We need a small wheeled test rover with a sampling arm, for the group that tries out planetary driving and sampling on volcanic gravel. They have to send it to a rock, drill a little core and bring it home. We'd build two a year, and I'd like parts and outside work under about €30,000 each. Keep it under 8 kg. With the arm not counted, it must stand on our 700 x 600 mm lifting table, whichever way its wheels point.

On the ground it should do at least 25 mm/s, turn on the spot and climb a 45 mm step. The arm has to drill rock lying at ground level up to 600 mm ahead of the rover's front edge, and carry 50 g at the tip besides its own tool. With the arm stretched and loaded, the wheels at the corners must stay down on a 10° slope. If the power goes, the arm stays where it is. A core should be at least 4.5 mm across and 6 mm long, and the rover must keep several on board until somebody empties it.

It works outdoors in dry weather, 0 to 40 °C, with sand and dust everywhere. Count on 12 W average for 4 hours on the batteries, and in full sun the rover should be able to make more than that by itself. Someone standing beside it must be able to stop the wheels with one slap of the hand. People will also pick it up by whatever sticks out, so don't let that break it.

The designer's answer:

**What the ground and the arm ask**

I budget 6.2 kg, and that figure stays in the specification. Adding up the pieces gives about 7.1 kg, and the leads add 0.2, so I size everything for 7.3 kg, or 72 N. That is still an estimate until it is weighed.

The hard cases are a 45 mm step, which is nearly a wall to a 100 mm wheel, and a stretched arm on a slope. Sand decides the sealing. Two rovers a year decide the processes: milling, turning, sheet and printing, with almost no tooling.

**Keeping the wheels on the ground**

A rigid body on four wheels lifts one of them on rough ground. Six wheels on rockers and bogies would cure that, but they need another 0.3 kg wheel unit, two bogies and a differential out of the 0.7 kg I have left.

I split the body instead. Two boxes, each 540 x 128 x 117 mm with a wheel at each end, pitch against each other by ±25° on a free crosswise pivot. No springs are needed.

For the step I add a fifth driven wheel on a free trailing link between the boxes. Its pivot lies 160 mm ahead of the axle and 133 mm above the ground, so each newton of pull presses the wheel down with 133/160 = 0.83 N. The wheel can drop 88 mm and rise 75. At its lower stop the link still trails by more than 18°, so it cannot pass plumb and prop the rover up.

The pivot between the boxes also carries the sideways tipping of each half. On average a half weighs 36 N, and its wheels stand 78 mm outboard of the box's middle, which gives 2.8 N m. On a 20 mm shaft with a 17 mm bore that is about 7.5 MPa. The two bearings sit 115 mm apart and see about 25 N each. The bore is that large because the harness between the halves runs through it. I put the pivot 60 mm ahead of the middle, so that the right half bears more of the arm.

**Wheels that drive and steer**

Lifting a quarter of the rover up a wall takes 18 N x 0.05 m = 0.9 N m. The front left wheel, near the arm, can carry 29 N and then asks 1.5. A 22 mm planetary gear motor gives 1 N m at 12 V and 5.5 rpm, which is 29 mm/s, and 2 N m at peak.

A wheel hung on the motor's shaft would put every knock into the gearbox. The motor therefore lies in a fixed 6061 sleeve, and the hub runs on two 25 x 32 x 4 bearings around it, one on each side of the tyre's middle. The shaft carries torque only. A turned PTFE ring laps over the hub's inner end against sand. All five wheel units are alike, which helps the cost. The EPDM tyre needs a mould and the domed cap a spinning mandrel, but one of each serves every wheel.

To turn on the spot without dragging the unsteered fifth wheel sideways, the rover turns about that wheel. The front wheels then stand at 40.5° and the rear ones at 57.7°, inside the ±90° I allow. Each steering axis passes through the tyre's middle. Twisting a 50 mm tyre in place under 29 N at a friction of 0.8 takes about 0.8 x 29 x 0.0125 = 0.3 N m. A 16 mm motor through an 18:72 gear pair gives 1.1.

**Boxes and panels**

Milled boxes would cost far more than folded ones, so the shells are 0.8 mm 5052 sheet, laser cut and bent. Two milled 6061 bulkheads in each box take the pivot's flange, and 2 mm floor bars spread the outriggers' screws.

The panels overhang the boxes by 37 mm at the sides and 40 at the ends, so they are what people will grab first. Each tray is routed from 5 mm plate into a grid of ribs. It carries a 13.5 W solar laminate, so the pair gives 27 W.

**An arm between the boxes**

On top of a panel, the arm would cover cells and its shoulder would stand 361 mm high. With the upper arm level, the 415 mm forearm would then have to drop 292 mm to drill at ground level. That costs 84 mm of reach against a place between the boxes, and the arm's weight would sit 122 mm higher on a slope.

On a milled shelf between the boxes' front ends, the shoulder stands at 239 mm. The upper arm gives 400 mm. The forearm drops 170 mm and gives 379 more. With the drill rolled inboard, the worse way, it stands 30 mm short of the wrist, and the turret stands 63 mm behind the front edge. That makes about 685 mm. The shelf hangs on the left box only, because the boxes move against each other.

With estimated link masses, the stretched arm asks of the shoulder 9.81 x (0.26 x 0.40 + 0.11 x 0.40 + 0.28 x 0.83 + 0.05 x 0.89) = 4.2 N m, for elbow drive, tubes with leads, hand and load. The elbow needs 1.5.

Ordinary motors could creep under the arm's weight unless each got a brake. Ultrasonic motors lock by friction when they are off, so I use those on 100:1 strain wave gears: size 11 for turret and shoulder, rated 5 N m, and size 8 for the elbow, rated 2.4. Unpowered, they hold 0.12 x 100 = 12 N m and 6 N m. Wrist pitch and roll use closed size 5 units rated 0.5 N m, whose motors hold 0.025 x 50 = 1.25 N m when off.

The housings are turned 7075. Motor and wave generator sit on an adapter and come out backward as one, so the gear's output stays assembled. The links are bought carbon tubes, 20 x 18 mm, bonded to saddles that are screwed on from outside.

**Taking a core and letting go of it**

The crown is a 7.5 mm tube whose four teeth are plated with diamond. It leaves a core of 5.45 x 7 mm. At 5 N of feed and a friction of 0.6 it needs 5 x 0.6 x 0.0033 = 0.01 N m, and its gear motor is rated 0.03. The wrist snaps the core and a wire ring holds it.

A separate actuator to push the core out would add a motor and a lead to the hand. I let the arm do it: a ring round the crown hooks under the keyhole of a box on the left wall, the arm lifts 6 mm, and a brass ejector stays behind with the core in front of it.

**Power, leads and assembly**

Two packs hold 2 x 11.1 x 3.4 = 75 Wh. They lie in the left box's rear, against the arm's weight. The charger works only while both packs read 0 to 45 °C. A stop button on each outer wall cuts the drive supply but not the arm's encoders. With one alone, someone on the other side would have to reach across 460 mm of panels. The two are wired in series, so either stops all five wheels. Each head lies 58 mm below the panel, so a palm gets in.

On a stiff foot the aerial's 1.2 mm whip would stay bent from about 0.25 N m, or 1.4 N at its tip. It therefore stands on a close-wound spring of 12 turns, which bends by 90° at 0.15 N m and comes back.

Wheel leads climb the legs. The arm's leads run inside the tubes and cross the joints in free loops. Every plug passes its bare hole, and slit grommets close the holes afterwards, so no lead is cut to change a unit.

The left box is filled first, except for the arm's driver. It then takes its corner wheels and the shelf with the arm and the fifth wheel, and the driver follows. The right half slides onto the pivot and gets a circlip. Each arm joint is zeroed on its stop pin, and the panels go on last.

**Check against the brief**

- Mass under 8 kg: about 7.3 kg estimated, over my own budget; to be weighed.
- Table 700 x 600 mm: met, 620 long and about 525 wide with the wheels turned.
- Speed 25 mm/s: 29 at 12 V, but at full torque it falls below 24 near the batteries' cut-off at 9.9 V. On level ground the motors are loaded less; to be tested there with low batteries. If it falls short, the wheel motors need a lower reduction.
- Turning on the spot: met in geometry.
- Step of 45 mm: to be tested. I expect about 50 taken squarely. The link hangs on the left half, so higher steps will slew the rover.
- Corner wheels down on 10°: a miss by estimate with the arm swung to the right, and the weakest point. With the arm straight ahead I estimate 0.4 N left on the left rear wheel, and 2.7 N on the level. For that reason I don't thin the chassis, which is the arm's counterweight. With the arm swung about 25° to the right this wheel is lightest: that takes off about 1 N more, so on the slope it would lift. It needs ballast in the left box's rear, roughly 0.1 to 0.2 kg, which the model doesn't have; before release the amount must be worked out from weighed parts, and tested.
- Reach 600 mm ahead: met, about 685. To the sides the arm must first rise over the panels.
- 50 g at the tip, and holding without power: met by the torques above.
- Core 4.5 x 6 mm: met in size, 5.45 x 7. Drilling, snapping and release are to be tested. The box has room for several, but the crown comes within 8 mm of its floor, so cores piled under the keyhole would block it. If they don't roll clear in the test, the box must be deeper.
- 12 W for 4 hours: 75 Wh on paper against 48. Not shown at 0 °C, with aged cells and the cut-off at 9.9 V; a cold discharge must show it, or a third pack is needed.
- Sun above 12 W: 27 W by the laminates' rating, but not shown in heat. The panels feed the rover only through the charger, which stops when a pack is 5 °C above the warmest air. The packs' temperature in the black boxes has to be worked out; they may need vents, or cells that can be charged hotter.
- Stop by hand: met on both sides, by a button on each outer wall; either stops all five wheels.
- Dry weather, sand, 0 to 40 °C: to be tested. The boxes are not sealed against rain, nor against fine dust, so the boards need a protective coating that isn't specified yet.
- Lifting by what sticks out: missed for the arm, whose joints would slip under the rover's weight. The thin aerial yields in the hand, but neither must serve as a handle. To be tested for the sample box, and for the panels, where I expect a corner to give about 4 mm under half the weight. Before release the arm needs a catch on the left half that carries the 72 N past the joints and holds it folded, clear of the cells, whenever it isn't sampling; the arm must enter and leave it by its own motion, as nobody is at the rock to open it. Still to be worked out are a folded pose within the joints' ranges, the catch's place and mouth, and the arm's way in and out past the aerial; the model doesn't have the catch.
- €30,000: not costed; before release it needs quotes for the made parts and a priced list of the bought ones. Folded shells, repeated wheel and joint units, and bought drives and bearings serve it.

design.py (build123d, millimetres) builds the pieces and their assembly, and ends with product, the parts list, where each made piece names the folder of its shop programs. Its other words: bodies: what moves as one, the first standing still; joins: how the copies of a body hold; joints: a tree, each at 0 in the pose drawn; stops: copies that meet at the end of a range; couples: gears, screws, belts and cables; rolls: how it runs on the floor; cables: drawn only; order: each copy with the way it comes from, and how far; show: about six seconds of the product at work; along: threaded on before the wire is fixed; yearly: how many are made in a year; spec: the ratings, loads, sizes and flows of such a product; drives: what moves each axis; tools: tool points with their payload. Part 1 of 5:

FILE: design.py
import math
from collections import defaultdict
from types import SimpleNamespace

from build123d import *


# Five-wheeled planetary rover with a sampling arm. It drives toward -y; its left half, which carries the arm, is at +x.

# ---- Threads and fits
PITCH = {1.6: 0.35, 2: 0.4, 2.5: 0.45, 3: 0.5, 4: 0.7, 6: 1}
CLEAR = {1.6: 1.8, 2: 2.4, 2.5: 2.9, 3: 3.4, 4: 4.5}  # clearance holes, ISO 273
CSK = 2.24  # head of an ISO 10642 screw, in diameters
PLAY = 0.04  # a pilot is this much under its bore
SLIP, CLOSE = 0.02, 0.01  # play of a bearing's sliding ring, and of the seats that centre a strain wave gear and its bearings
TIGHT, PLUG_TIGHT = 0.08, 0.05  # a pressed cap, and a small one, is this much over its bore
GRIP, DOWEL_GRIP = 0.01, 0.02  # a bearing's pressed ring, and a dowel, is this much too large for its seat
END_PLAY = 0.1
LEAD = 0.4  # lead-in chamfers
EDGE = 0.2  # broken edges of thin walls
DOWEL_D, DOWEL_L, STOP_PIN_D, STOP_PIN_L = 3, 10, 4, 10  # hardened, ISO 8734: dowels and the stops of arm and steering, and the stops of the suspension
WRIST_PIN_D, WRIST_PIN_L = 2, 8  # the wrist's stops
STOP_PLAY = 0.2  # a stop's slot is this much wider than its pin
DOWEL_SEAT, DOWEL_SLIP, STOP_PIN_SEAT, STOP_SLOT = DOWEL_D - DOWEL_GRIP, DOWEL_D + SLIP, STOP_PIN_D - DOWEL_GRIP, DOWEL_D + STOP_PLAY

# ---- Stance
TRACK, WHEELBASE, WHEEL_D = 414, 504, 100
AXLE_Z = WHEEL_D / 2

# ---- Boxes; they are not sealed, as the rover runs in dry weather
BOX_IN, BOX_OUT, BOX_END = 65, 193, 270  # from the middle of the rover
FLOOR_Z, BOX_TOP = 154, 271
SHELL_T, SHELL_LIP, LIP_END = 0.8, 11, 254  # the lips lie under the panel
RELIEF = 0.6  # a flange stands on a tab this long, so that its bend has free ends
BOX_X, BOX_W = (BOX_IN + BOX_OUT) / 2, BOX_OUT - BOX_IN
DECK_Z, ROOM_W = FLOOR_Z + SHELL_T, BOX_W - 2 * SHELL_T
WALL_T, WALL_H, WALL_FLANGE, WALL_TAB = 1, BOX_TOP - DECK_Z, 14, 54  # end walls
RIVET_IN, RIVET_UP, RIVET_D, RIVET_HOLE = 8, (20, 60, 100), 3, 3.1
NUT_APART, CLINCH_HOLE, SHORT_SHANK = 40, 4.2, 0.76  # the panel screws' nuts in the end walls, and those in the lips
CAMERA_UP, LENS_D, CAMERA_SCREWS = 90, 10, 17
PIVOT_Y = -60  # ahead of the middle, so that the right half bears more of the arm and the left rear wheel stays down
BULKHEAD_Y, BULKHEAD_T, BULKHEAD_H = 16, 5, WALL_H - SHELL_T  # BULKHEAD_Y: from the pivot
BULKHEADS_Y = (PIVOT_Y - BULKHEAD_Y, PIVOT_Y + BULKHEAD_Y)
BULKHEAD_RIB, BULKHEAD_POST, BULKHEAD_GUSSET = 5, 8, 16
BULKHEAD_SCREWS_Z, LIP_SCREW = (172, 255), 6.5
BAR_T, BAR_IN, BAR_OUT = 2, BOX_IN + 2.2, BOX_OUT - 2.2  # floor bars carry the outriggers' screws to the walls
BAR_OUTLINE = [(BAR_IN, 243), (175, 208.5), (BAR_OUT, 208.5), (BAR_OUT, 226.5), (175, 226.5), (108, 250), (104, 267), (BAR_IN, 267)]
GROMMET_HOLE, GROMMET_RIM = 12, 16  # a JST XH plug of six ways passes the bare hole
LEAD_D, SENSOR_LEAD_D = 3, 2  # the arm's screened leads, and those of the steering's sensors
WHEEL_LEAD_AT, TURRET_LEAD_AT = (140, 203), (106, -206)  # grommets in the floors
WALL_LEADS_AT = {"centre wheel": (-120, 205), "shoulder": (-150, 240), "arm": (-170, 240)}  # grommets in the left inner wall
AERIAL_LEAD_AT, SENSOR_LEAD_AT = (-12, 245), (207, 168)  # grommets in the right inner wall, and in the outer walls
PIVOT_HOLE = 30
PLATE_L, PLATE_H, PLATE_T, PLATE_AT = 240, 34, 0.5, (-98, 195)  # name plate on the right side

# ---- Panels; each tray is a grid of ribs, which backs every cell and bears the rover when it is picked up by the overhangs
PANEL_T, PANEL_MARGIN, PANEL_CORNER = 5, 0.5, 1.5
PANEL_TOP = BOX_TOP + PANEL_T
PANEL_OUT, PANEL_END, PANEL_FRONT_IN, PANEL_IN, PANEL_REAR_IN = 230, 310, 63.5, 12, 56
NOTCH_FRONT, NOTCH_REAR = -80, 255
PANEL_OUTLINE = [(PANEL_OUT, -PANEL_END), (PANEL_OUT, PANEL_END), (PANEL_REAR_IN, PANEL_END), (PANEL_REAR_IN, NOTCH_REAR),
                 (PANEL_IN, NOTCH_REAR), (PANEL_IN, NOTCH_FRONT), (PANEL_FRONT_IN, NOTCH_FRONT), (PANEL_FRONT_IN, -PANEL_END)]
PANEL_RIM, PANEL_RIB, WINDOW_R, PANEL_BOSS_D, AERIAL_BOSS_D = 2, 1.2, 4, 8, 13
RIBS_X, WING_RIB_X = (BOX_IN + LIP_SCREW, BOX_X - NUT_APART / 2, BOX_X + NUT_APART / 2, BOX_OUT - LIP_SCREW), 42
RIBS_Y = [round(k * (BOX_END - RIVET_IN) / 6) for k in range(-6, 7)]  # one lies over the rear bulkhead
LIP_SCREWS, LIP_NUTS = [(x, BULKHEADS_Y[1]) for x in (RIBS_X[0], RIBS_X[-1])], [(RIBS_X[-1], y) for y in RIBS_Y[1::2] if y != BULKHEADS_Y[1]]
PANEL_SCREWS = [(x, y) for x in RIBS_X[1:3] for y in (RIBS_Y[0], RIBS_Y[-1])] + LIP_SCREWS + LIP_NUTS
LAMINATE_T, CELL_X, CELL_Y = 0.6, 41, 47
PANEL_LEAD_Y = -100
AERIAL_AT, AERIAL_D, AERIAL_STUD, AERIAL_L = (WING_RIB_X, BULKHEADS_Y[1]), 6, 10, 175  # a quarter wave
AERIAL_LEAN, AERIAL_SWEEP = 60, 33  # from plumb, and from +x toward the rear, so that the raised arm passes over it
AERIAL_SPRING = (6, 1.2, 12)  # outside, wire and turns of the foot's spring, which yields in the hand

# ---- Inside the boxes, and on the left wall
BOARD_T, STANDOFF_H, BOARD_INSET = 1.6, 8, 4
DRIVE_BOARD, DRIVE_BOARD_Y = (104, 84), 74
POWER_BOARD, POWER_BOARD_Y = (104, 64), -4
DRIVE_SOCKETS = {"front wheel": (-32, -35), "centre wheel": (0, -35), "cutter": (32, -35), "rear wheel": (-32, 35), "front steering": (0, 35), "rear steering": (32, 35),
                 "front angle": (46, -14), "rear angle": (46, 14), "supply": (-46, -12), "bus": (-46, 12)}
POWER_SOCKETS = {"left panel": (-36, -26), "right panel": (-22, -26), "jack": (-8, -26), "charger": (10, -26), "arm": (32, -26),
                 "floor pack": (-36, 26), "wall pack": (-22, 26), "switch": (-8, 26), "stop": (6, 26), "left drives": (27, 26), "right half": (45, 0), "enable": (-45, 0), "right stop": (-45, -14)}
MODULE, MODULE_SCREWS, MODULE_Y, MODULE_FOOT = (80, 80, 18), (58, 68), -152, 4  # arm driver on the left, computer on the right
CHARGER, CHARGER_SCREWS, CHARGER_AT = (56, 36, 12), (46, 26), (-4, 232)
TILT, TILT_SCREWS, TILT_Y = (36, 24, 8), (28, 16), -95  # tilt sensor of the left half, which carries the arm
BACKUP, BACKUP_SCREWS, BACKUP_AT = (44, 30, 8), (36, 22), (-122, 222)  # holder of the cell that keeps the turns of the arm's encoders
BACKUP_CELL, BACKUP_SEAT, BACKUP_SOCKET = (24.5, 5), (-6, 0, MODULE_FOOT + 4), (15, 0)  # IEC CR2450
CELL_PLAY, CELL_CLIP = 0.5, (6, 0.3)  # the clip's width and thickness
PACK, PACK_Y, WALL_PACK_AT = (56, 68, 20), 156, (176, 216)  # three 18650 cells; both packs lie in the left box's rear, against the arm's weight
FOAM, FOAM_SQUEEZE = (50, 20, 2), 0.6
STRAP_T, STRAP_W, STRAP_FOOT, STRAP_TAB, STRAP_DROP, STRAP_PLAY = 1, 24, 14, 20, 12, 0.3
STRAP_SCREWS = PACK[0] + 2 * STRAP_PLAY + STRAP_FOOT + 4
CONTROLS_Z, SWITCH_Y, JACK_Y, STOP_AT = 235, 88, 60, (124, 200)  # the stop button lies low, where a palm reaches it under the panel
SWITCH_D, STOP_D, JACK_D = 6, 16, 8
SWITCH_LUGS = (4.5, 4.8)  # along a pole, and from pole to pole
SAMPLE_BOX, SAMPLE_TOP, SAMPLE_WALL, SAMPLE_EAR, SAMPLE_SCREWS_Z = (63, 26, 22), 250, 1.2, (40, 10, 2.2), 223  # outside the left wall, on the bulkheads
KEYHOLE_X, KEYHOLE_D, KEYHOLE_W, KEYHOLE_L = 54, 13.5, 8.5, 9  # the tool's ejector ring passes the hole, and is caught under the slot

# ---- Wheel unit; z runs outward along the axle from the middle of the tyre
TYRE_W, TYRE_CROWN, TYRE_SHOULDER, TYRE_LIP_D = 50, 2, 1.5, 85
TREAD_N, TREAD_W, TREAD_DEEP = 48, 1.2, 0.6
RIM_D, RIM_WALL, RIM_IN, RIM_OUT = 92, 1, -22, 22
RIM_WEB, RIM_RING, RIM_RING_D = 1.2, 3.2, 72
DOME_D, DOME_ROOT_D, DOME_H, DOME_T, DOME_BEND, DOME_PCD = 84, 69, 16, 0.8, 2, 78
WHEEL_BEARING, WHEEL_BEARINGS_Z, WHEEL_SHOULDER_D = (25, 32, 4), (-19, 12), 27  # 6705
HUB_D, HUB_LIP, HUB_LIP_D, HUB_PILOT_D, HUB_WAIST_D, HUB_WAIST_IN = 34.5, 1, 30.2, 34, 32.2, 2
HUB_FLANGE_D, HUB_FLANGE_T, HUB_PCD = 45, 5, 40
DRIVE_T, DRIVE_BOSS_D, DRIVE_BOSS_H = 2, 16, 7
WHEEL_MOTOR_D, WHEEL_GEAR_L, WHEEL_MOTOR_L, WHEEL_MOTOR_PCD, WHEEL_MOTOR_BOSS = 22, 31, 54, 17, 12
WHEEL_SHAFT_D, WHEEL_SHAFT_L, FLAT = 6, 16, 0.5
SLEEVE_END, SLEEVE_WALL, WASHER_T = WHEEL_BEARINGS_Z[1] + WHEEL_BEARING[2] + END_PLAY, 2.5, 1.2
SEAL_D, SEAL_GAP, SEAL_LAP = 38, 0.4, 3
DRUM_D, DRUM_T, DRUM_Z = 50, 5, -30
LEG_W, LEG_T, LEG_SCREWS = 20, 7, [(-5.5, 19), (5.5, 19)]
CAP_H, CAP_WALL, CAP_SEAT, CAP_SCREWS = 13, 1.5, 4, [(-19, 0), (19, 0)]
CAP_COLLAR, CAP_PLAY, DRAIN_D = 27, 0.2, 2  # the collar's end, from the axle
LEG_LEAD_D, LEG_LEAD_Z = 2.5, DRUM_Z - LEG_T - 1.5  # the motor's lead lies on the leg's back

# ---- Steering unit; the origin lies on the ground under the steering axis, +x points outward
CASE_R, CASE_TAIL_R, CASE_L, CASE_Z = 45, 24, 92, 143
CASE_FLOOR, CASE_WALL, CASE_BOSS_R, LID_T = 1.5, 2, 4, 1.2
CASE_TOP, CASE_IN = FLOOR_Z - LID_T, CASE_Z + CASE_FLOOR
CASE_SIDE_SCREW, CASE_TAIL_SCREW, CASE_NOSE_SCREW, CASE_DOWEL = (-32, 34.5), (-110, 9), (41.6, 0), (-68, 26.5)
CASE_SCREWS = [(x, s * y) for x, y in (CASE_SIDE_SCREW, CASE_TAIL_SCREW) for s in (-1, 1)] + [CASE_NOSE_SCREW]
CASE_DOWELS = [(CASE_DOWEL[0], s * CASE_DOWEL[1]) for s in (-1, 1)]
FORK_Z, FORK_TOP, FORK_BEND = 108, 118, 4.5
POST_D, POST_Z, POST_FLANGE_D, POST_FLANGE_T, POST_PCD, POST_BORE = 23, 121, 35, 4, 29, 17
STEER_BEARING, COLLAR_D, SQUARE, SPINDLE_THREAD = (10, 19, 5), 12.8, 8, 9.5  # 6800
GEAR_MODULE, GEAR_TEETH, PINION_TEETH, BACKLASH = 1, 72, 18, 0.1
GEAR_Z, GEAR_TOP, GEAR_HOLES, GEAR_HOLE_D, GEAR_HOLE_PCD = 146.6, 150.5, 9, 14, 50
GEAR_CENTRES, PINION_W = GEAR_MODULE * (GEAR_TEETH + PINION_TEETH) / 2, 5.4
STEER_MOTOR_D, STEER_MOTOR_L, STEER_MOTOR_PCD, STEER_MOTOR_BOSS, STEER_SHAFT_D = 16, 46, 13, 7, 4
SENSOR_CAP_D, SENSOR_CAP_H, SENSOR_D, SENSOR_CAP_PCD = 24, 10, 15, 19.4
SENSOR_ROOM, SENSOR_LEAD_UP, SENSOR_SLOT = 8.5, 6, 3

# ---- Body pivot; z runs across the gap from the right box
PIVOT_Z, PIVOT_SWING, PIVOT_BEARING = 225, 25, (20, 27, 4)  # 6704
PIVOT_FLANGE_D, PIVOT_FLANGE_T, PIVOT_TUBE_D, PIVOT_TUBE_BORE = 54, 3, 30, 25
PIVOT_WAIST_D, PIVOT_WAIST_IN = 27.5, 6  # the tube between its seats
PIVOT_BORE = 17  # a JST XH plug of five ways passes it beside the other leads
PIVOT_SEAT, PIVOT_COLLAR_D, PIVOT_BOSS_D, PIVOT_BOSS_T = 11, 22, 37, 6
PIVOT_STOP_R, PIVOT_STOP_END, PIVOT_GAP = 14.25, 10.6, 1
CIRCLIP_D, CIRCLIP_T = 19, 1.2  # DIN 471 20 x 1.2

# ---- Centre link and arm shelf
CENTRE_Y, LINK_Y, LINK_Z = -75, -235, 133  # the link's pivot lies far forward under the shelf, so that the wheel can drop far
LINK_RANGE = (-44, 25)  # the wheel drops 88, and so stays down until the front wheels have risen 100; it rises 75, and always trails
LINK_PIVOT = (CENTRE_Y - LINK_Y, LINK_Z - AXLE_Z)  # ahead of the axle, and above it
LINK_LEAN, LINK_NECK, BEAM_UP, BEAM_W, LINK_HEAD_D, LINK_BEND = 25, 25, 71, 14, 18, 10  # the leg leans from plumb, the neck rises from the level beam
LEG_SLOT, BEAM_SLOT = (48, 36, 10), (86, 72, 5)  # middle, length, width
LINK_STOP_R, LINK_STOP_DEEP, PIN_D, BUSH = 11, 3, 8, (10, 15, 4.5, 1)  # bush: outside, flange, length, flange thickness
BRACKET_X, BRACKET_T, BRACKET_SCREWS, BRACKET_DOWELS = LEG_T - DRUM_Z + BUSH[3], 14, (23, 35), (15, 43)  # screws and dowels: behind the pivot
BRACKET_L, BRACKET_DROP, BRACKET_TAIL, BRACKET_SLOPE = 48, 12, 12, (13, 26)
TURRET_Y, SHELF_R, SHELF_T = -247, 52, 10
SHELF_SIDE, SHELF_REAR, TONGUE_Y, TONGUE_W, TONGUE_END = 88, -128, -166, 26, 188
SHELF_SKIN, SHELF_RIB, SHELF_BOSS_R, CHANNEL_W = 1.5, 2.5, 4.5, 6
SHELF_SCREWS = [(82.5, -256), (82.5, -196), (82.5, -138), (175, TONGUE_Y)]
SHELF_DOWELS, SHELF_DOWEL_H, DOWEL_H, LARGE_WASHER = [(82.5, -186), (175, -157.5)], 2.5, 4.5, (4.3, 12, 1)  # heights: into the floor, and into bracket and cheek
SHELF_POCKETS = [(53, 74, -274, -220), (77, 85, -249, -203), (53, 74, -214, -171), (42, 74, -167, -131), (77, 169, -176.5, -155.5)]  # x from, x to, y from, y to
BRACKET_HOLES, BRACKET_PINS = ([(BRACKET_X + BRACKET_T / 2, LINK_Y + y) for y in row] for row in (BRACKET_SCREWS, BRACKET_DOWELS))

# ---- Arm joints; z runs from the circular spline's seat toward the output
LARGE = SimpleNamespace(spline_d=40, spline_w=5, spline_pcd=35, screw=2.5, spline_hole=2.9, boss_hole=2.4, teeth_d=28, cup_end=22.2, boss_d=17.5, boss_t=3, boss_pcd=12.5, boss_bore=7, plug_d=12.5, shaft=5,
                        motor_l=19.5, motor_pcd=23, web_bore=28, adapter_angle=30, bearing=(35, 44, 5), bearings_z=(9, 19), shoulder_in=37.5, shoulder_out=41.5, barrel=54, ring_pcd=49, sleeve_end=28.5, out_pcd=24, out_screw=3,
                        hub_floor=3, tube_z=41, nose=33, washer=(33.2, 39.6, 0.5, 1.9))  # strain wave set 11, bearings 6707; washer: bore, outside, sheet, fitted height (3.55 free)
SMALL = SimpleNamespace(spline_d=30, spline_w=4, spline_pcd=25.5, screw=2, spline_hole=2.2, boss_hole=2.2, teeth_d=20.3, cup_end=19, boss_d=12.5, boss_t=2.2, boss_pcd=9, boss_bore=5, plug_d=8.3, shaft=3,
                        motor_l=14, motor_pcd=16, web_bore=21, adapter_angle=90, bearing=(25, 32, 4), bearings_z=(7.5, 15.5), shoulder_in=27, shoulder_out=30.2, barrel=44, ring_pcd=38, sleeve_end=24, out_pcd=18, out_screw=2.5,
                        hub_floor=2.5, tube_z=33.5, nose=24.5, washer=(24.7, 29.6, 0.4, 1.5))  # strain wave set 8, bearings 6705; the washer is 2.6 high when free
RETAINER_T, RETAINER_PILOT, LABYRINTH, STOP_DEEP, OVERRUN = 2, 0.5, 0.4, 2, 2  # OVERRUN: degrees from the end of a range to its stop
RETAINER_GAP, RING_PROUD = 0.4, 0.3  # a retainer stays this clear of its housing, and the upper inner ring overhangs its seat, so that both bear on the rings
for joint in (LARGE, SMALL):
    joint.rings_end = joint.bearings_z[1] + joint.bearing[2]
    joint.housing_end = joint.rings_end + RETAINER_PILOT
    joint.retainer_top = joint.housing_end + RETAINER_GAP + RETAINER_T
    joint.hub_z = joint.retainer_top + LABYRINTH
WEB_T, WEB_RELIEF, PLUG_H, SET_SCREW_Z = 7, 0.6, 4.5, -1.1
ADAPTER_T, ADAPTER_SCREW = 4.5, 2  # a motor's adapter fills the web's bore, which the wave generator passes
BOSS_SEAT, BOSS_SCREW = 0.8, 2  # a flexspline's boss is seated with retaining compound, and screwed
MOTOR_D, MOTOR_BASE, MOTOR_PCD, MOTOR_BOSS, MOTOR_SHAFT_L = 30, 4.5, 25, 10, 10.5  # ultrasonic motors; the circle is that of the wrist's
MOTOR_COVER_D, MOTOR_ENCODER = 27, (17, 6.5)
WRIST_GEAR_D, WRIST_GEAR_L, WRIST_FLANGE_T, WRIST_OUT_D, WRIST_OUT_Z, WRIST_OUT_PCD, WRIST_FLOOR = 20, 8, 3, 14, 9.5, 9.5, 3
WRIST_MOTOR_D, WRIST_MOTOR_L, WRIST_ENCODER, PITCH_STOP_R, ROLL_STOP_R = 20, 12, (14, 3.5), 16.5, 12

# ---- Arm
SHOULDER_Z, UPPER_ARM, FOREARM = 239, 400, 415
YAW, UPPER_RISE, FORE_RISE, TOOL_RISE = 7, 38.5, -62.5, -90
TURRET_RANGE, SHOULDER_RANGE, ELBOW_RANGE, WRIST_RANGE, ROLL_RANGE, STEER_RANGE = (-150, 150), (0, 150), (-165, 0), (-100, 100), (-170, 170), (-90, 90)
FOOT_D, FOOT_T, FOOT_PCD, TURRET_D, TURRET_TOP_D, TURRET_H, TURRET_BORE = 84, 4, 76, 65, 61, 33, 59
HOUSING_BACK, BACK_PCD, TAIL_D, TAIL_BORE, TAIL_Z, TAIL_LEAD_Z = -8.5, 47, 36, 33, -27, -21.5
TURRET_Z = FLOOR_Z + FOOT_T - HOUSING_BACK
NECK_D, NECK_BORE, NECK_TOP, HUB_RIM_T = 44, 16, 205, 3.5
PLINTH_T, PLINTH_SEAT, PLINTH_HEADS, CHEEK_T, CHEEK_SCREWS, SHOULDER_X = 6, 2.8, 6.5, 6, (-16, 0, 16), -31
CHEEK_DOWELS, NECK_LID = (-8, 8), 1.5
BARREL_D, BARREL_END, BARREL_SEAT_D, LID_THICK, LID_SPIGOT, LID_GROOVE = 44, 11, 37, 1.4, 2, 0.6  # BARREL_END: from a tube's axis to the barrel's end
LEAD_HOLE, HARNESS_HOLE, SLEEVE_L, ELBOW_LEAD_ANGLE = 5, 10, 3.5, 135  # a plug of 4.5 passes the bare holes; the angle is from the tube
ELBOW_TUBE_Z, WRIST_TUBE_Z, WRIST_SKIRT, WRIST_SKIRT_D = -16, -12, 7.5, 40
TUBE_D, TUBE_BORE = 20, 18
SADDLE_X, SADDLE_WRAP, SADDLE_SCREW_ANGLE, SADDLE_SCREW_Z = 24.5, 53, 45, 5.5  # SADDLE_X: from a barrel's axis to the tube's end
GLUE_GAP, SPIGOT_L, SPIGOT_BORE, SPIGOT_FLOOR, LAND_L, LAND_PLAY = 0.15, 30, 15.5, 1, 3, 0.1
PILOT_D, PILOT_BORE, PILOT_L, PILOT_RIM = 13, 11.3, 6.8, (15, 0.8)  # the hollow dowel of a saddle
HEAD_W, HEAD_TOP, HEAD_BOTTOM, HEAD_X, HEAD_R, HEAD_ACCESS, HEAD_WALL, HEAD_LEAD_Z = 36, -15, 21, 20, 9, 15, 3, -1  # z runs along the tool from the wrist's axis
ROLL_Z = HEAD_BOTTOM - WRIST_FLOOR
TOOL_D, TOOL_Z, TOOL_PLATE_Z, TOOL_PLATE_T, TOOL_PILOT = 29, 23.6, 37.5, 2.5, 5
CUTTER_X, CUTTER_D, COVER_D, NOSE_END, NOSE_CHAMFER = 30, 28, 20, 62.7, 2
CUTTER_MOTOR_Z, CUTTER_FLOOR, CUTTER_BORE, CUTTER_BOSS_HOLE, CUTTER_SCREWS, CUTTER_SHAFT_D = 52, 1.5, 16, 4.2, 9, 2.98  # N20 gear motor
CUTTER_SEAT_D, COVER_T, COVER_LEAD_Z, NOSE_Z, NOSE_PCD, NOSE_HEADS, NOSE_HEADS_D = 18, 1, 27.2, 52.5, 22, 4, 4.2
CUTTER_BEARING, CUTTER_SHOULDER_D, SPINDLE_Z, SNAP_WIRE, SNAP_GROOVE = (6, 10, 3), 8.8, 55, 0.8, (5.2, 1)  # MR106, DIN 7993 A6
CUTTER_BEARINGS_Z, SNAP_Z = [NOSE_END - k * CUTTER_BEARING[2] for k in (2, 1)], SPINDLE_Z + 1.5 * SNAP_WIRE
CUTTER_TIP, CROWN_D, CROWN_NECK_D, CROWN_BORE, CORE_L = 76, 7.5, 6.8, 5.6, 7  # 0.3 N m of the wrist snap the core
CROWN_BEVEL, CROWN_TEETH, CROWN_GAP, CROWN_DEEP = 0.5, 4, 3.7, 0.8  # the teeth are narrow, so that a feed of 5 N presses them on with 1.1 MPa
FLUTE_L, FLUTE_LEAD, FLUTE_W, FLUTE_DEEP = 8.5, 8, 1.5, 0.3  # right-handed, one from each gap
GRIT = 0.075  # diamond D76 stands this far off the teeth, inside and outside
CORE_D = CROWN_BORE - 2 * GRIT
CATCHER_WIRE, CATCHER_BITE, CATCHER_ARC, CATCHER_BACK, CATCHER_GROOVE = 0.3, 0.15, 320, 1.3, (6.2, 0.4)  # BITE: its bore is this much under the core; BACK: from the tip
EJECTOR_D, EJECTOR_L, EJECTOR_NOSE, EJECTOR_STROKE, EJECTOR_PIN_D = 5.3, 4.6, (4.5, 1), 6, 1  # it passes the plated teeth, and its nose the catcher
EJECTOR_RING, EJECTOR_GAP = (7.9, 12, 2), 2.5  # bore, outside, thickness; the gap to the nose takes the sample box's roof

UP, DOWN = (Align.CENTER, Align.CENTER, Align.MIN), (Align.CENTER, Align.CENTER, Align.MAX)
FLIP = Rot(180, 0, 0)


# ---- Features

def polar(r, angle):
    return r * math.cos(math.radians(angle)), r * math.sin(math.radians(angle))


def circle_of(pcd, n, start=0):
    return [polar(pcd / 2, start + k * 360 / n) for k in range(n)]


def corners_of(w, h):
    return [(a * w / 2, b * h / 2) for a in (-1, 1) for b in (-1, 1)]


def on_top(points, z):
    """Places on a face that looks up."""
    return [Pos(x, y, z) for x, y in points]


def beneath(points, z):
    """Places on a face that looks down."""
    return [Pos(x, y, z) * FLIP for x, y in points]


def facing(origin, normal, x_dir=None):
    return Plane(origin, x_dir=x_dir, z_dir=normal).location


def radial(r, angle, z):
    """A place on a round face, looking outward."""
    return facing((*polar(r, angle), z), (*polar(1, angle), 0))


def half_section(*corners):
    """A turned piece's section from (diameter, z) corners; a third number chamfers that corner."""
    points, spots = [], [Vector(c[0] / 2, c[1]) for c in corners]
    for k, (corner, spot) in enumerate(zip(corners, spots)):
        points += [spot + (other - spot).normalized() * corner[2] for other in (spots[k - 1], spots[(k + 1) % len(spots)])] if len(corner) > 2 else [spot]
    with BuildSketch(Plane.XZ) as section:
        with BuildLine():
            Polyline(points, close=True)
        make_face()
    return section.sketch


def drill(places, d, depth):
    with Locations(*places):
        Cylinder(d / 2, depth, align=DOWN, mode=Mode.SUBTRACT)


def tap_blind(places, d, depth):
    drill(places, d, depth)
    drill(places, d - PITCH[d], depth + 2 * PITCH[d])


def countersink(places, d, depth):
    drill(places, CLEAR[d], depth)
    with Locations(*places):
        Cone(CLEAR[d] / 2, CSK * d / 2, (CSK * d - CLEAR[d]) / 2, align=DOWN, mode=Mode.SUBTRACT)


def stop_slot(z, r, start, end, pin=DOWEL_D):
    """The slot in which a stop pin runs from one angle to the other."""
    slack = math.degrees(STOP_PLAY / 2 / r)
    with BuildSketch(Plane.XY.offset(z)) as slot:
        SlotArc(CenterArc((0, 0), r, start + slack, end - start - 2 * slack, mode=Mode.PRIVATE), pin + STOP_PLAY)
    return slot.sketch


def flatted_bore(shaft, z):
    """Slides over a motor's shaft and drives on its flat, which faces +x."""
    with BuildSketch(Plane.XY.offset(z)) as bore:
        Circle((shaft + PLAY) / 2)
        with Locations(((shaft + PLAY) / 2 - FLAT, 0)):
            Rectangle(shaft, shaft, align=(Align.MIN, Align.CENTER), mode=Mode.SUBTRACT)
    return bore.sketch


def hull(r1, r2, x):
    """Two circles, at the origin and at x, and the tangents between them."""
    turn = math.degrees(math.acos((r1 - r2) / x))
    (x1, y1), (x2, y2) = polar(r1, turn), polar(r2, turn)
    with BuildSketch() as outline:
        with BuildLine():
            ThreePointArc((x1, y1), (-math.copysign(r1, x), 0), (x1, -y1))
            Line((x1, -y1), (x + x2, -y2))
            ThreePointArc((x + x2, -y2), (x + math.copysign(r2, x), 0), (x + x2, y2))
            Line((x + x2, y2), (x1, y1))
        make_face()
    return outline.sketch


def flange(start, end, t, height):
    """The section, at start, of a flange along the edge from start to end of a sheet that lies on z = 0 to the edge's left. It rises to height, bent at a radius of t."""
    along = (Vector(*end) - Vector(*start)).normalized()
    with BuildSketch(Plane((*start, 0), x_dir=along.cross(Vector(0, 0, 1)), z_dir=-along)) as section:
        with BuildLine():
            Line((-2 * t - RELIEF, 0), (-2 * t, 0))
            RadiusArc((-2 * t, 0), (0, 2 * t), -2 * t)
            Polyline((0, 2 * t), (0, height), (-t, height), (-t, 2 * t))
            RadiusArc((-t, 2 * t), (-2 * t, t), t)
            Polyline((-2 * t, t), (-2 * t - RELIEF, t), (-2 * t - RELIEF, 0))
        make_face()
    return section.sketch


def add_flanges(edges, t):
    for start, end, height in edges:
        run = Vector(*end) - Vector(*start)
        extrude(flange(start, end, t, height), amount=run.length, dir=run.normalized())


def gear_outline(teeth, z):
    """Involute teeth of 20 degrees, the first on +x."""
    pitch = GEAR_MODULE * teeth / 2
    base, root, tip = pitch * math.cos(math.radians(20)), pitch - 1.25 * GEAR_MODULE, pitch + GEAR_MODULE
    roll = lambda r: math.degrees(math.tan(math.acos(min(base / r, 1))) - math.acos(min(base / r, 1)))
    half = lambda r: math.degrees((math.pi * GEAR_MODULE / 2 - BACKLASH) / 2 / pitch) + roll(pitch) - roll(r)
    start = max(base, root)
    with BuildSketch(Plane.XY.offset(z)) as outline:
        with BuildLine():
            for k in range(teeth):
                middle = k * 360 / teeth
                for side in (-1, 1):
                    ThreePointArc(*[polar(r, middle + side * half(r)) for r in (start, (start + tip) / 2, tip)])
                    if start > root:
                        Line(*[polar(r, middle + side * half(start)) for r in (root, start)])
                RadiusArc(polar(tip, middle - half(tip)), polar(tip, middle + half(tip)), -tip)
                RadiusArc(polar(root, middle + half(start)), polar(root, middle + 360 / teeth - half(start)), -root)
        make_face()
    return outline.sketch


# ---- Boxes and panels

def case_screws(end):
    """The screws of an outrigger that come through the floor, for the front (-1) or rear (1) end."""
    return [(TRACK / 2 + x, end * (WHEELBASE / 2 + y)) for x, y in CASE_SCREWS if x < 0 and WHEELBASE / 2 + y < BOX_END]


def board_screws(size):
    return corners_of(size[0] - 2 * BOARD_INSET, size[1] - 2 * BOARD_INSET)


def shell_holes(side):
    """The holes of the left (1) or right (-1) shell by face: (x, y, d) in floor and lips, with x counted outward, and (y, z, d) in the walls."""
    ends, about = (-1, 1), lambda points, a, b, d: [(a + u, b + v, d) for u, v in points]
    floor = [(*at, CLEAR[3]) for end in ends for at in case_screws(end)] + [(BOX_X, y, CLEAR[3]) for y in BULKHEADS_Y]
    floor += [(TRACK / 2 - GEAR_CENTRES, end * WHEELBASE / 2, STEER_MOTOR_D + 2) for end in ends] + [(WHEEL_LEAD_AT[0], end * WHEEL_LEAD_AT[1], GROMMET_HOLE) for end in ends]
    floor += about(board_screws(DRIVE_BOARD), BOX_X, DRIVE_BOARD_Y, CLEAR[3]) + about(corners_of(*MODULE_SCREWS), BOX_X, MODULE_Y, CLEAR[3])
    rivets = [(end * (BOX_END - RIVET_IN), DECK_Z + up, RIVET_HOLE) for end in ends for up in RIVET_UP]
    inner = rivets + [(PIVOT_Y, PIVOT_Z, PIVOT_HOLE)] + about(corners_of(2 * BULKHEAD_Y, 2 * BULKHEAD_Y), PIVOT_Y, PIVOT_Z, CLEAR[3])
    outer = rivets + [(y, z, CLEAR[3]) for y in BULKHEADS_Y for z in BULKHEAD_SCREWS_Z] + [(end * SENSOR_LEAD_AT[0], SENSOR_LEAD_AT[1], GROMMET_HOLE) for end in ends]
    if side > 0:
        floor += about(board_screws(POWER_BOARD), BOX_X, POWER_BOARD_Y, CLEAR[3]) + [(*at, CLEAR[4]) for at in SHELF_SCREWS] + [(*TURRET_LEAD_AT, GROMMET_HOLE)]
        floor += about(circle_of(STRAP_SCREWS, 2), BOX_X, PACK_Y, CLEAR[3]) + about(corners_of(*TILT_SCREWS), BOX_X, TILT_Y, CLEAR[3]) + [(*at, STOP_SLOT) for at in SHELF_DOWELS]
        outer += about(circle_of(STRAP_SCREWS, 2, 90), *WALL_PACK_AT, CLEAR[3])
        outer += about(corners_of(*BACKUP_SCREWS), *BACKUP_AT, CLEAR[3]) + [(y, SAMPLE_SCREWS_Z, CLEAR[3]) for y in BULKHEADS_Y]
        inner += [(*at, GROMMET_HOLE) for at in WALL_LEADS_AT.values()]
        outer += about(corners_of(*CHARGER_SCREWS), *CHARGER_AT, CLEAR[3]) + [(SWITCH_Y, CONTROLS_Z, SWITCH_D + 0.2), (JACK_Y, CONTROLS_Z, JACK_D + 0.2), (*STOP_AT, STOP_D + 0.2)]
    else:
        inner += [(*AERIAL_LEAD_AT, GROMMET_HOLE)]
        outer += [(*STOP_AT, STOP_D + 0.2)]
    return {"floor": floor, "inner": inner, "outer": outer, "lips": [(*at, CLEAR[3]) for at in LIP_SCREWS] + [(*at, CLINCH_HOLE) for at in LIP_NUTS]}


def box_shell(side):
    """The origin lies under the middle of the floor. Its cut edges are brushed off before it is anodised."""
    height, holes = BOX_TOP - FLOOR_Z, shell_holes(side)
    with BuildPart() as shell:
        with BuildSketch(Plane.XZ):
            with Locations((0, height / 2)):
                RectangleRounded(BOX_W, height, 2 * SHELL_T)
                RectangleRounded(ROOM_W, height - 2 * SHELL_T, SHELL_T, mode=Mode.SUBTRACT)
            with Locations((0, height)):
                Rectangle(BOX_W - 2 * SHELL_LIP, 4 * SHELL_T, mode=Mode.SUBTRACT)
        extrude(amount=BOX_END, both=True)
        with Locations(*[(0, end * BOX_END, height - 2 * SHELL_T - RELIEF) for end in (-1, 1)]):
            Box(2 * BOX_W, 2 * (BOX_END - LIP_END), SHELL_LIP, align=UP, mode=Mode.SUBTRACT)
        chamfer([edge for edge in shell.edges() if abs(edge.center().Y) > LIP_END + EDGE and edge.length > SHELL_T + EDGE], EDGE)  # the ends, which a hand meets
        for face, z in (("floor", SHELL_T), ("lips", height)):
            for d in {h[2] for h in holes[face]}:
                drill(on_top([(side * (x - BOX_X), y) for x, y, size in holes[face] if size == d], z), d, SHELL_T)
        for face, way in (("inner", -side), ("outer", side)):
            for d in {h[2] for h in holes[face]}:
                drill([facing((way * BOX_W / 2, y, z - FLOOR_Z), (way, 0, 0)) for y, z, size in holes[face] if size == d], d, SHELL_T)
    return shell.part


def make_left_shell():
    return box_shell(1)


def make_right_shell():
    return box_shell(-1)


WALL_INSET = 2 * WALL_T + RELIEF
WALL_FLANGES = [((ROOM_W / 2, 2), (ROOM_W / 2, WALL_H - WALL_INSET - 2), WALL_FLANGE), ((WALL_TAB / 2, WALL_H), (-WALL_TAB / 2, WALL_H), WALL_FLANGE),
                ((-ROOM_W / 2, WALL_H - WALL_INSET - 2), (-ROOM_W / 2, 2), WALL_FLANGE)]
WALL_HOLES = [(0, CAMERA_UP, LENS_D + 0.5)] + [(x, CAMERA_UP, CLEAR[2]) for x, _ in circle_of(CAMERA_SCREWS, 2)]


def make_end_wall():
    """The outer face lies on z = 0, the lower edge on y = 0."""
    with BuildPart() as wall:
        Box(ROOM_W - 2 * WALL_INSET, WALL_H - WALL_INSET, WALL_T, align=(Align.CENTER, Align.MIN, Align.MIN))
        add_flanges(WALL_FLANGES, WALL_T)
        for x, y, d in WALL_HOLES:
            drill(on_top([(x, y)], WALL_T), d, WALL_T)
        drill([facing((s * ROOM_W / 2, up, RIVET_IN), (s, 0, 0)) for s in (-1, 1) for up in RIVET_UP], RIVET_HOLE, WALL_T)
        drill([facing((s * NUT_APART / 2, WALL_H, RIVET_IN), (0, 1, 0)) for s in (-1, 1)], CLINCH_HOLE, WALL_T)
    return wall.part


def make_bulkhead():
    """The post on -x takes the pivot's flange."""
    with BuildPart() as frame:
        with BuildSketch():
            with Locations((0, BULKHEAD_H / 2)):
                RectangleRounded(ROOM_W, BULKHEAD_H, 2)
            with Locations(((BULKHEAD_POST - BULKHEAD_RIB) / 2, BULKHEAD_H / 2)):
                RectangleRounded(ROOM_W - BULKHEAD_POST - BULKHEAD_RIB, BULKHEAD_H - 2 * BULKHEAD_RIB, BULKHEAD_GUSSET, mode=Mode.SUBTRACT)
        extrude(amount=BULKHEAD_T / 2, both=True)
        drill([facing((-ROOM_W / 2, PIVOT_Z + s * BULKHEAD_Y - DECK_Z, 0), (-1, 0, 0)) for s in (-1, 1)], 3, BULKHEAD_GUSSET)
        drill([facing((ROOM_W / 2, z - DECK_Z, 0), (1, 0, 0)) for z in (*BULKHEAD_SCREWS_Z, SAMPLE_SCREWS_Z)] + [facing((0, 0, 0), (0, -1, 0))], 3, BULKHEAD_GUSSET)
        tap_blind([facing((s * (BOX_W / 2 - LIP_SCREW), BULKHEAD_H, 0), (0, 1, 0)) for s in (-1, 1)], 3, 6)
    return frame.part


BAR_HOLES = [(*at, CLEAR[3]) for at in case_screws(1)] + [(SHELF_SCREWS[0][0], -SHELF_SCREWS[0][1], CLEAR[4])]


def make_floor_bar():
    """As it lies in the left rear corner; turned over, it fits the corners of the other hand."""
    with BuildPart() as bar:
        with BuildSketch():
            Polygon(*BAR_OUTLINE, align=None)
            for x, y, d in BAR_HOLES:
                with Locations((x, y)):
                    Circle(d / 2, mode=Mode.SUBTRACT)
        extrude(amount=BAR_T / 2, both=True)
    return bar.part


def inset(outline, by):
    """A square-cornered outline, listed anticlockwise, moved inward."""
    ways = [(Vector(*b) - Vector(*a)).normalized() for a, b in zip(outline, outline[1:] + outline[:1])]
    return [(x - by * (ways[k - 1].Y + ways[k].Y), y + by * (ways[k - 1].X + ways[k].X)) for k, (x, y) in enumerate(outline)]


def panel_windows():
    """The windows of the left tray, as (x, y, width, length): between the ribs over the box, and in the wing that stands in toward the other panel."""
    def bays(lines, rims=(True, True)):
        walls = [PANEL_RIM if rims[0] else PANEL_RIB / 2, *[PANEL_RIB / 2] * (len(lines) - 2), PANEL_RIM if rims[1] else PANEL_RIB / 2]
        return [((a + u + b - v) / 2, b - v - a - u) for a, b, u, v in zip(lines, lines[1:], walls, walls[1:])]

    windows = []
    for y, length in bays([-PANEL_END, *RIBS_Y, PANEL_END]):
        inner = PANEL_FRONT_IN if y < NOTCH_FRONT else PANEL_REAR_IN if y > NOTCH_REAR else RIBS_X[0]
        windows += [(x, y, width, length) for x, width in bays([inner, *RIBS_X[1:], PANEL_OUT], (inner != RIBS_X[0], True))]
    rows = bays([NOTCH_FRONT, *[y for y in RIBS_Y if NOTCH_FRONT < y < NOTCH_REAR], NOTCH_REAR])
    return windows + [(x, y, width, length) for y, length in rows for x, width in bays([PANEL_IN, WING_RIB_X, RIBS_X[0]], (True, False))]


def panel_tray(side):
    """The underside lies on z = 0; x and y are the rover's. The screws pass bosses where two ribs cross. The rim's edges, above and below, and the ribs' lower edges are broken 0.2."""
    aerial = (side * AERIAL_AT[0], AERIAL_AT[1])
    with BuildPart() as tray:
        with BuildSketch() as outline:
            Polygon(*[(side * x, y) for x, y in PANEL_OUTLINE][::side], align=None)
            notches = [outline.vertices().sort_by_distance((side * x, y))[0] for x, y in ((PANEL_FRONT_IN, NOTCH_FRONT), (PANEL_REAR_IN, NOTCH_REAR))]
            fillet([v for v in outline.vertices() if v not in notches], PANEL_CORNER)
            fillet([outline.vertices().sort_by_distance(v)[0] for v in notches], WINDOW_R)
        extrude(amount=PANEL_T)
        with BuildSketch() as windows:
            for x, y, width, length in panel_windows():
                with Locations((side * x, y)):
                    Rectangle(width, length)
            with Locations(*[(side * x, y) for x, y in PANEL_SCREWS]):
                Circle(PANEL_BOSS_D / 2, mode=Mode.SUBTRACT)
            if side < 0:
                with Locations(aerial):
                    Circle(AERIAL_BOSS_D / 2, mode=Mode.SUBTRACT)
            fillet(windows.vertices(), WINDOW_R)
        extrude(amount=PANEL_T, mode=Mode.SUBTRACT)
        drill(on_top([(side * x, y) for x, y in PANEL_SCREWS], PANEL_T), CLEAR[3], PANEL_T)
        if side < 0:
            drill(on_top([aerial], PANEL_T), AERIAL_D + 0.2, PANEL_T)
    return tray.part


def make_left_panel_tray():
    return panel_tray(1)


def make_right_panel_tray():
    return panel_tray(-1)


def make_name_plate():
    with BuildPart() as plate:
        with BuildSketch():
            RectangleRounded(PLATE_L, PLATE_H, 2)
        extrude(amount=PLATE_T)
    return plate.part


STRAP_X, STRAP_Y, STRAP_H = PACK[0] / 2 + STRAP_PLAY + STRAP_T, PACK[1] / 2 + STRAP_PLAY + STRAP_T, PACK[2] + FOAM[2] - FOAM_SQUEEZE + STRAP_T
STRAP_TABS = [((s * STRAP_TAB / 2, s * STRAP_Y), (-s * STRAP_TAB / 2, s * STRAP_Y), STRAP_DROP) for s in (-1, 1)]


def make_battery_strap():
    """A hat over the pack with a tab at each end, drawn upside down: its top lies on z = 0."""
    t = STRAP_T
    with BuildPart() as strap:
        with BuildSketch(Plane.XZ) as hat:
            with BuildLine():
                Polyline((0, 0), (STRAP_X, 0), (STRAP_X, STRAP_H - t), (STRAP_X + STRAP_FOOT, STRAP_H - t), (STRAP_X + STRAP_FOOT, STRAP_H), (STRAP_X - t, STRAP_H), (STRAP_X - t, t), (0, t), close=True)
            make_face()
            for radius, spots in ((2 * t, [(STRAP_X, 0), (STRAP_X - t, STRAP_H)]), (t, [(STRAP_X - t, t), (STRAP_X, STRAP_H - t)])):
                fillet([hat.vertices().sort_by_distance(spot)[0] for spot in spots], radius)
            mirror(about=Plane.YZ)
        extrude(amount=STRAP_W / 2, both=True)
        Box(STRAP_TAB, 2 * (STRAP_Y - 2 * t - RELIEF), t, align=UP)
        add_flanges(STRAP_TABS, t)
        drill(on_top(circle_of(STRAP_SCREWS, 2), STRAP_H), CLINCH_HOLE, t)
    return strap.part


def bare_board(size):
    with BuildPart() as board:
        with BuildSketch():
            Rectangle(*size)
            with Locations(*board_screws(size)):
                Circle(1.6, mode=Mode.SUBTRACT)
        extrude(amount=BOARD_T)
    return board.part


def make_drive_board():
    return bare_board(DRIVE_BOARD)


def make_power_board():
    return bare_board(POWER_BOARD)


# ---- Wheel unit

def make_tyre():
    r, half, bore = WHEEL_D / 2, TYRE_W / 2, RIM_D / 2 + 0.05
    with BuildPart() as tyre:
        with BuildSketch(Plane.XZ) as section:
            with BuildLine():
                ThreePointArc((r - TYRE_CROWN, -half), (r, 0), (r - TYRE_CROWN, half))
                Polyline((r - TYRE_CROWN, half), (TYRE_LIP_D / 2, half), (TYRE_LIP_D / 2, RIM_OUT), (bore, RIM_OUT), (bore, -half), (r - TYRE_CROWN, -half))
            make_face()
            fillet(section.vertices().group_by(Axis.X)[-1], TYRE_SHOULDER)
        revolve(axis=Axis.Z)
        with BuildPart(mode=Mode.PRIVATE) as groove:
            with BuildSketch(Plane.XZ):
                with BuildLine():
                    ThreePointArc((r - TYRE_CROWN - TREAD_DEEP, -half), (r - TREAD_DEEP, 0), (r - TYRE_CROWN - TREAD_DEEP, half))
                    Polyline((r - TYRE_CROWN - TREAD_DEEP, half), (r + 1, half), (r + 1, -half), (r - TYRE_CROWN - TREAD_DEEP, -half))
                make_face()
            extrude(amount=TREAD_W / 2, both=True)
        with PolarLocations(0, TREAD_N, 180 / TREAD_N):
            add(groove.part, mode=Mode.SUBTRACT)
    return tyre.part


def make_rim():
    web, ring, inside = RIM_OUT - RIM_WEB, RIM_OUT - RIM_RING, RIM_D - 2 * RIM_WALL
    with BuildPart() as rim:
        revolve(half_section((inside, RIM_IN, EDGE), (RIM_D, RIM_IN, EDGE), (RIM_D, RIM_OUT, LEAD), (HUB_PILOT_D, RIM_OUT), (HUB_PILOT_D, web, LEAD), (RIM_RING_D, web),
                             (RIM_RING_D, ring), (inside, ring)), Axis.Z)
        drill(on_top(circle_of(HUB_PCD, 4, 45), RIM_OUT), CLEAR[2.5], RIM_WEB)
        drill(on_top(circle_of(DOME_PCD, 4, 45), RIM_OUT), 2, RIM_RING)
    return rim.part


def make_hub_cap():
    """Drawn as it lies on the mandrel: the crown at the origin, the brim at z = DOME_H."""
    r = ((DOME_ROOT_D / 2) ** 2 + DOME_H**2) / (2 * DOME_H)
    outer_root = math.sqrt((r + DOME_T) ** 2 - (r - DOME_H + DOME_T) ** 2)
    with BuildPart() as cap:
        with BuildSketch(Plane.XZ) as section:
            with BuildLine():
                RadiusArc((0, 0), (DOME_ROOT_D / 2, DOME_H), -r)
                Polyline((DOME_ROOT_D / 2, DOME_H), (DOME_D / 2, DOME_H), (DOME_D / 2, DOME_H - DOME_T), (outer_root, DOME_H - DOME_T))
                RadiusArc((outer_root, DOME_H - DOME_T), (0, -DOME_T), r + DOME_T)
                Line((0, -DOME_T), (0, 0))
            make_face()
            fillet(section.vertices().sort_by_distance((DOME_ROOT_D / 2, DOME_H))[0], DOME_BEND + DOME_T)
            fillet(section.vertices().sort_by_distance((outer_root, DOME_H - DOME_T))[0], DOME_BEND)
        revolve(axis=Axis.Z)
        drill(on_top(circle_of(DOME_PCD, 4, 45), DOME_H), CLEAR[2], DOME_T)
    return cap.part

def make_wheel_hub():
    """A bearing is pressed in from each end, against the land between them."""
    back, face, bore = WHEEL_BEARINGS_Z[0] - HUB_LIP, RIM_OUT - RIM_WEB, WHEEL_BEARING[1] - GRIP
    inner, outer = WHEEL_BEARINGS_Z[0] + WHEEL_BEARING[2], WHEEL_BEARINGS_Z[1]
    waist = [(HUB_D, inner + HUB_WAIST_IN), (HUB_WAIST_D, inner + HUB_WAIST_IN), (HUB_WAIST_D, outer - HUB_WAIST_IN), (HUB_D, outer - HUB_WAIST_IN)]
    with BuildPart() as hub:
        revolve(half_section((bore, back, LEAD), (HUB_D, back, EDGE), *waist, (HUB_D, face - HUB_FLANGE_T), (HUB_FLANGE_D, face - HUB_FLANGE_T, LEAD), (HUB_FLANGE_D, face, EDGE),
                             (HUB_PILOT_D - PLAY, face), (HUB_PILOT_D - PLAY, RIM_OUT - EDGE, EDGE), (bore, RIM_OUT - EDGE, LEAD), (bore, outer), (HUB_LIP_D, outer), (HUB_LIP_D, inner), (bore, inner)), Axis.Z)
        drill(on_top(circle_of(HUB_PCD, 4, 45), face), 2.5, HUB_FLANGE_T)
    return hub.part


DRIVE_SET_Z = RIM_OUT + DRIVE_T + DRIVE_BOSS_H / 2


def make_drive_flange():
    top, boss, spigot = RIM_OUT + DRIVE_T, RIM_OUT + DRIVE_T + DRIVE_BOSS_H, WHEEL_BEARING[1] - GRIP - PLAY
    with BuildPart() as drive:
        revolve(half_section((HUB_LIP_D, SLEEVE_END), (spigot, SLEEVE_END, LEAD), (spigot, RIM_OUT), (HUB_FLANGE_D, RIM_OUT, EDGE), (HUB_FLANGE_D, top, EDGE), (DRIVE_BOSS_D, top),
                             (DRIVE_BOSS_D, boss, LEAD), (WHEEL_SHAFT_D, boss), (WHEEL_SHAFT_D, RIM_OUT, LEAD), (HUB_LIP_D, RIM_OUT)), Axis.Z)
        drill(on_top(circle_of(HUB_PCD, 4, 45), top), CLEAR[2.5], DRIVE_T)
        drill([facing((DRIVE_BOSS_D / 2, 0, DRIVE_SET_Z), (1, 0, 0))], 4, DRIVE_BOSS_D / 2)
    return drive.part


def make_motor_sleeve():
    tail, d, face, bore = DRUM_Z - LEG_T, WHEEL_BEARING[0], SLEEVE_END - SLEEVE_WALL, WHEEL_MOTOR_D + 0.2
    with BuildPart() as sleeve:
        revolve(half_section((bore, tail, LEAD), (d - PLAY, tail, LEAD), (d - PLAY, DRUM_Z), (DRUM_D, DRUM_Z, EDGE), (DRUM_D, DRUM_Z + DRUM_T, LEAD), (WHEEL_SHOULDER_D, DRUM_Z + DRUM_T),
                             (WHEEL_SHOULDER_D, WHEEL_BEARINGS_Z[0], EDGE), (d - SLIP, WHEEL_BEARINGS_Z[0]), (d - SLIP, SLEEVE_END, LEAD), (WHEEL_MOTOR_BOSS, SLEEVE_END), (WHEEL_MOTOR_BOSS, face, LEAD),
                             (bore, face)), Axis.Z)
        drill(on_top(circle_of(WHEEL_MOTOR_PCD, 3, 90), SLEEVE_END), CLEAR[2.5], SLEEVE_WALL)
        drill(beneath(LEG_SCREWS, DRUM_Z), 3, DRUM_T)
        drill(beneath(CAP_SCREWS, DRUM_Z), 2.5, DRUM_T)
    return sleeve.part


SLEEVE_PLATE_HOLES = [(0, 0, WHEEL_SHAFT_D + 2)] + [(*at, CLEAR[2.5]) for at in circle_of(WHEEL_MOTOR_PCD, 3, 90)]


def make_sleeve_plate():
    """Keeps the outer bearing on the sleeve."""
    with BuildPart() as plate:
        Cylinder(WHEEL_SHOULDER_D / 2, WASHER_T, align=UP)
        for x, y, d in SLEEVE_PLATE_HOLES:
            drill(on_top([(x, y)], WASHER_T), d, WASHER_T)
    return plate.part


def make_dust_ring():
    """Laps over the end of the hub without touching it; drum and hub shut it in, should heat loosen its grip."""
    back, step, lap = DRUM_Z + DRUM_T, WHEEL_BEARINGS_Z[0] - HUB_LIP - SEAL_GAP, HUB_D + 2 * SEAL_GAP
    with BuildPart() as ring:
        revolve(half_section((WHEEL_SHOULDER_D - 0.08, back, LEAD), (SEAL_D - 7, back, LEAD), (SEAL_D - 7, step - 1.5), (SEAL_D + 0.5, step - 1.5, LEAD), (SEAL_D + 0.5, step + SEAL_LAP, LEAD), (lap, step + SEAL_LAP, LEAD), (lap, step), (WHEEL_SHOULDER_D - 0.08, step)), Axis.Z)
    return ring.part


def make_motor_cap():
    """The open side lies on z = 0. Its collar closes round the leg and the lead, and is bedded on them in silicone; dew leaves by the hole underneath."""
    notch, groove, lead = LEG_W + 2 * CAP_PLAY, LEG_LEAD_D + CAP_PLAY, DRUM_Z - LEG_LEAD_Z
    with BuildPart() as cap:
        Cylinder(DRUM_D / 2, CAP_H, align=DOWN)
        fillet(cap.edges().group_by(Axis.Z)[0], 2.5)
        Box(notch + 2 * CAP_WALL, CAP_COLLAR, CAP_H - CAP_WALL, align=(Align.CENTER, Align.MIN, Align.MAX))
        drill([Pos()], DRUM_D - 2 * CAP_WALL, CAP_H - CAP_WALL)
        with Locations(*CAP_SCREWS):
            Cylinder(5, CAP_H - CAP_WALL, align=DOWN)
        with BuildSketch(Plane.XZ):
            Rectangle(notch, LEG_T + CAP_PLAY, align=(Align.CENTER, Align.MAX))
            SlotCenterToCenter(2 * lead, groove, rotation=90)
        extrude(amount=-CAP_COLLAR, mode=Mode.SUBTRACT)
        drill([radial(DRUM_D / 2, 270, -LEG_T)], DRAIN_D, 2 * CAP_WALL)
        drill(on_top(CAP_SCREWS, 0), CLEAR[2.5], CAP_SEAT)
        drill(beneath(CAP_SCREWS, -CAP_H), 5.4, CAP_H - CAP_SEAT)
    return cap.part


# ---- Steering unit

FORK_PIN_Z, STEER_STOP = (FORK_Z + FORK_TOP) / 2, (POST_PCD / 2, 0)


def make_fork():
    back, d = DRUM_Z - LEG_T, STEER_BEARING[0]
    with BuildPart() as fork:
        with BuildSketch(Plane.XZ) as crank:
            Polygon((back, AXLE_Z + 9), (DRUM_Z, AXLE_Z + 9), (DRUM_Z, FORK_Z), (LEG_W / 2, FORK_Z), (LEG_W / 2, FORK_TOP), (back, FORK_TOP), align=None)
            fillet([crank.vertices().sort_by_distance(spot)[0] for spot in ((DRUM_Z, FORK_Z), (back, FORK_TOP))], FORK_BEND)
        extrude(amount=LEG_W / 2, both=True)
        fillet(fork.edges().filter_by(Axis.Z).group_by(Axis.X)[-1], LEG_W / 2 - 2)
        drill([facing((DRUM_Z, 0, AXLE_Z), (1, 0, 0))], WHEEL_BEARING[0], LEG_T)  # saddle on the motor sleeve
        drill([facing((DRUM_Z, y, AXLE_Z + z), (1, 0, 0)) for y, z in LEG_SCREWS], CLEAR[3], LEG_T)
        drill([Pos(0, 0, FORK_TOP)], d, FORK_TOP - FORK_Z)
        drill([facing((0, LEG_W / 2, FORK_PIN_Z), (0, 1, 0))], DOWEL_D, LEG_W)
    return fork.part


def make_steering_spindle():
    """Slides into its bearings, which are pressed into the post only."""
    d, top = STEER_BEARING[0], GEAR_TOP + END_PLAY / 2
    with BuildPart() as spindle:
        revolve(half_section((0, FORK_Z), (d - SLIP, FORK_Z, LEAD), (d - SLIP, FORK_TOP), (COLLAR_D, FORK_TOP), (COLLAR_D, POST_Z), (d - SLIP, POST_Z), (d - SLIP, top, LEAD), (0, top)), Axis.Z)
        with BuildSketch(Plane.XY.offset(top)):
            Circle(d)
            Rectangle(SQUARE - PLAY, SQUARE - PLAY, mode=Mode.SUBTRACT)
        extrude(amount=CASE_IN - EDGE - top, mode=Mode.SUBTRACT)
        tap_blind([Pos(0, 0, top)], 4, SPINDLE_THREAD)
        drill([facing((0, d / 2, FORK_PIN_Z), (0, 1, 0))], DOWEL_D, d)
    return spindle.part


def make_wheel_post():
    seat, w = STEER_BEARING[1] - GRIP, STEER_BEARING[2]
    with BuildPart() as post:
        revolve(half_section((seat, POST_Z, LEAD), (POST_D, POST_Z, LEAD), (POST_D, CASE_Z - POST_FLANGE_T), (POST_FLANGE_D, CASE_Z - POST_FLANGE_T, LEAD), (POST_FLANGE_D, CASE_Z, EDGE),
                             (POST_D - PLAY, CASE_Z), (POST_D - PLAY, CASE_IN, LEAD), (seat, CASE_IN, LEAD), (seat, CASE_IN - w), (POST_BORE, CASE_IN - w), (POST_BORE, POST_Z + w), (seat, POST_Z + w)), Axis.Z)
        drill(on_top(circle_of(POST_PCD, 4, 45), CASE_Z), 2.5, POST_FLANGE_T)
        drill(on_top([STEER_STOP], CASE_Z), DOWEL_SEAT, POST_FLANGE_T)
    return post.part


def make_outrigger():
    with BuildPart() as case:
        with BuildSketch(Plane.XY.offset(CASE_Z)):
            add(hull(CASE_R, CASE_TAIL_R, -CASE_L))
        extrude(amount=CASE_TOP - CASE_Z)
        with BuildSketch(Plane.XY.offset(CASE_IN)) as room:
            add(hull(CASE_R - CASE_WALL, CASE_TAIL_R - CASE_WALL, -CASE_L))
            smooth = room.vertices()
            with Locations(*CASE_SCREWS[:-1], *CASE_DOWELS):
                Circle(CASE_BOSS_R, mode=Mode.SUBTRACT)
            with Locations(CASE_NOSE_SCREW):
                Circle(CASE_BOSS_R - 0.5, mode=Mode.SUBTRACT)
            fillet([v for v in room.vertices() if min(v.distance_to(s) for s in smooth) > 0.1 and abs(v.Y) > 0.1], 3.2)
        extrude(amount=CASE_TOP - CASE_IN, mode=Mode.SUBTRACT)
        drill([Pos(0, 0, CASE_IN)], POST_D, CASE_FLOOR)
        drill(on_top(circle_of(POST_PCD, 4, 45), CASE_IN), CLEAR[2.5], CASE_FLOOR)
        drill(on_top([STEER_STOP], CASE_IN), STOP_SLOT, CASE_FLOOR)
        drill(on_top(CASE_SCREWS, CASE_TOP), 3, CASE_TOP - CASE_Z)
        drill(on_top(CASE_DOWELS, CASE_TOP), DOWEL_SEAT, CASE_TOP - CASE_Z)
    return case.part
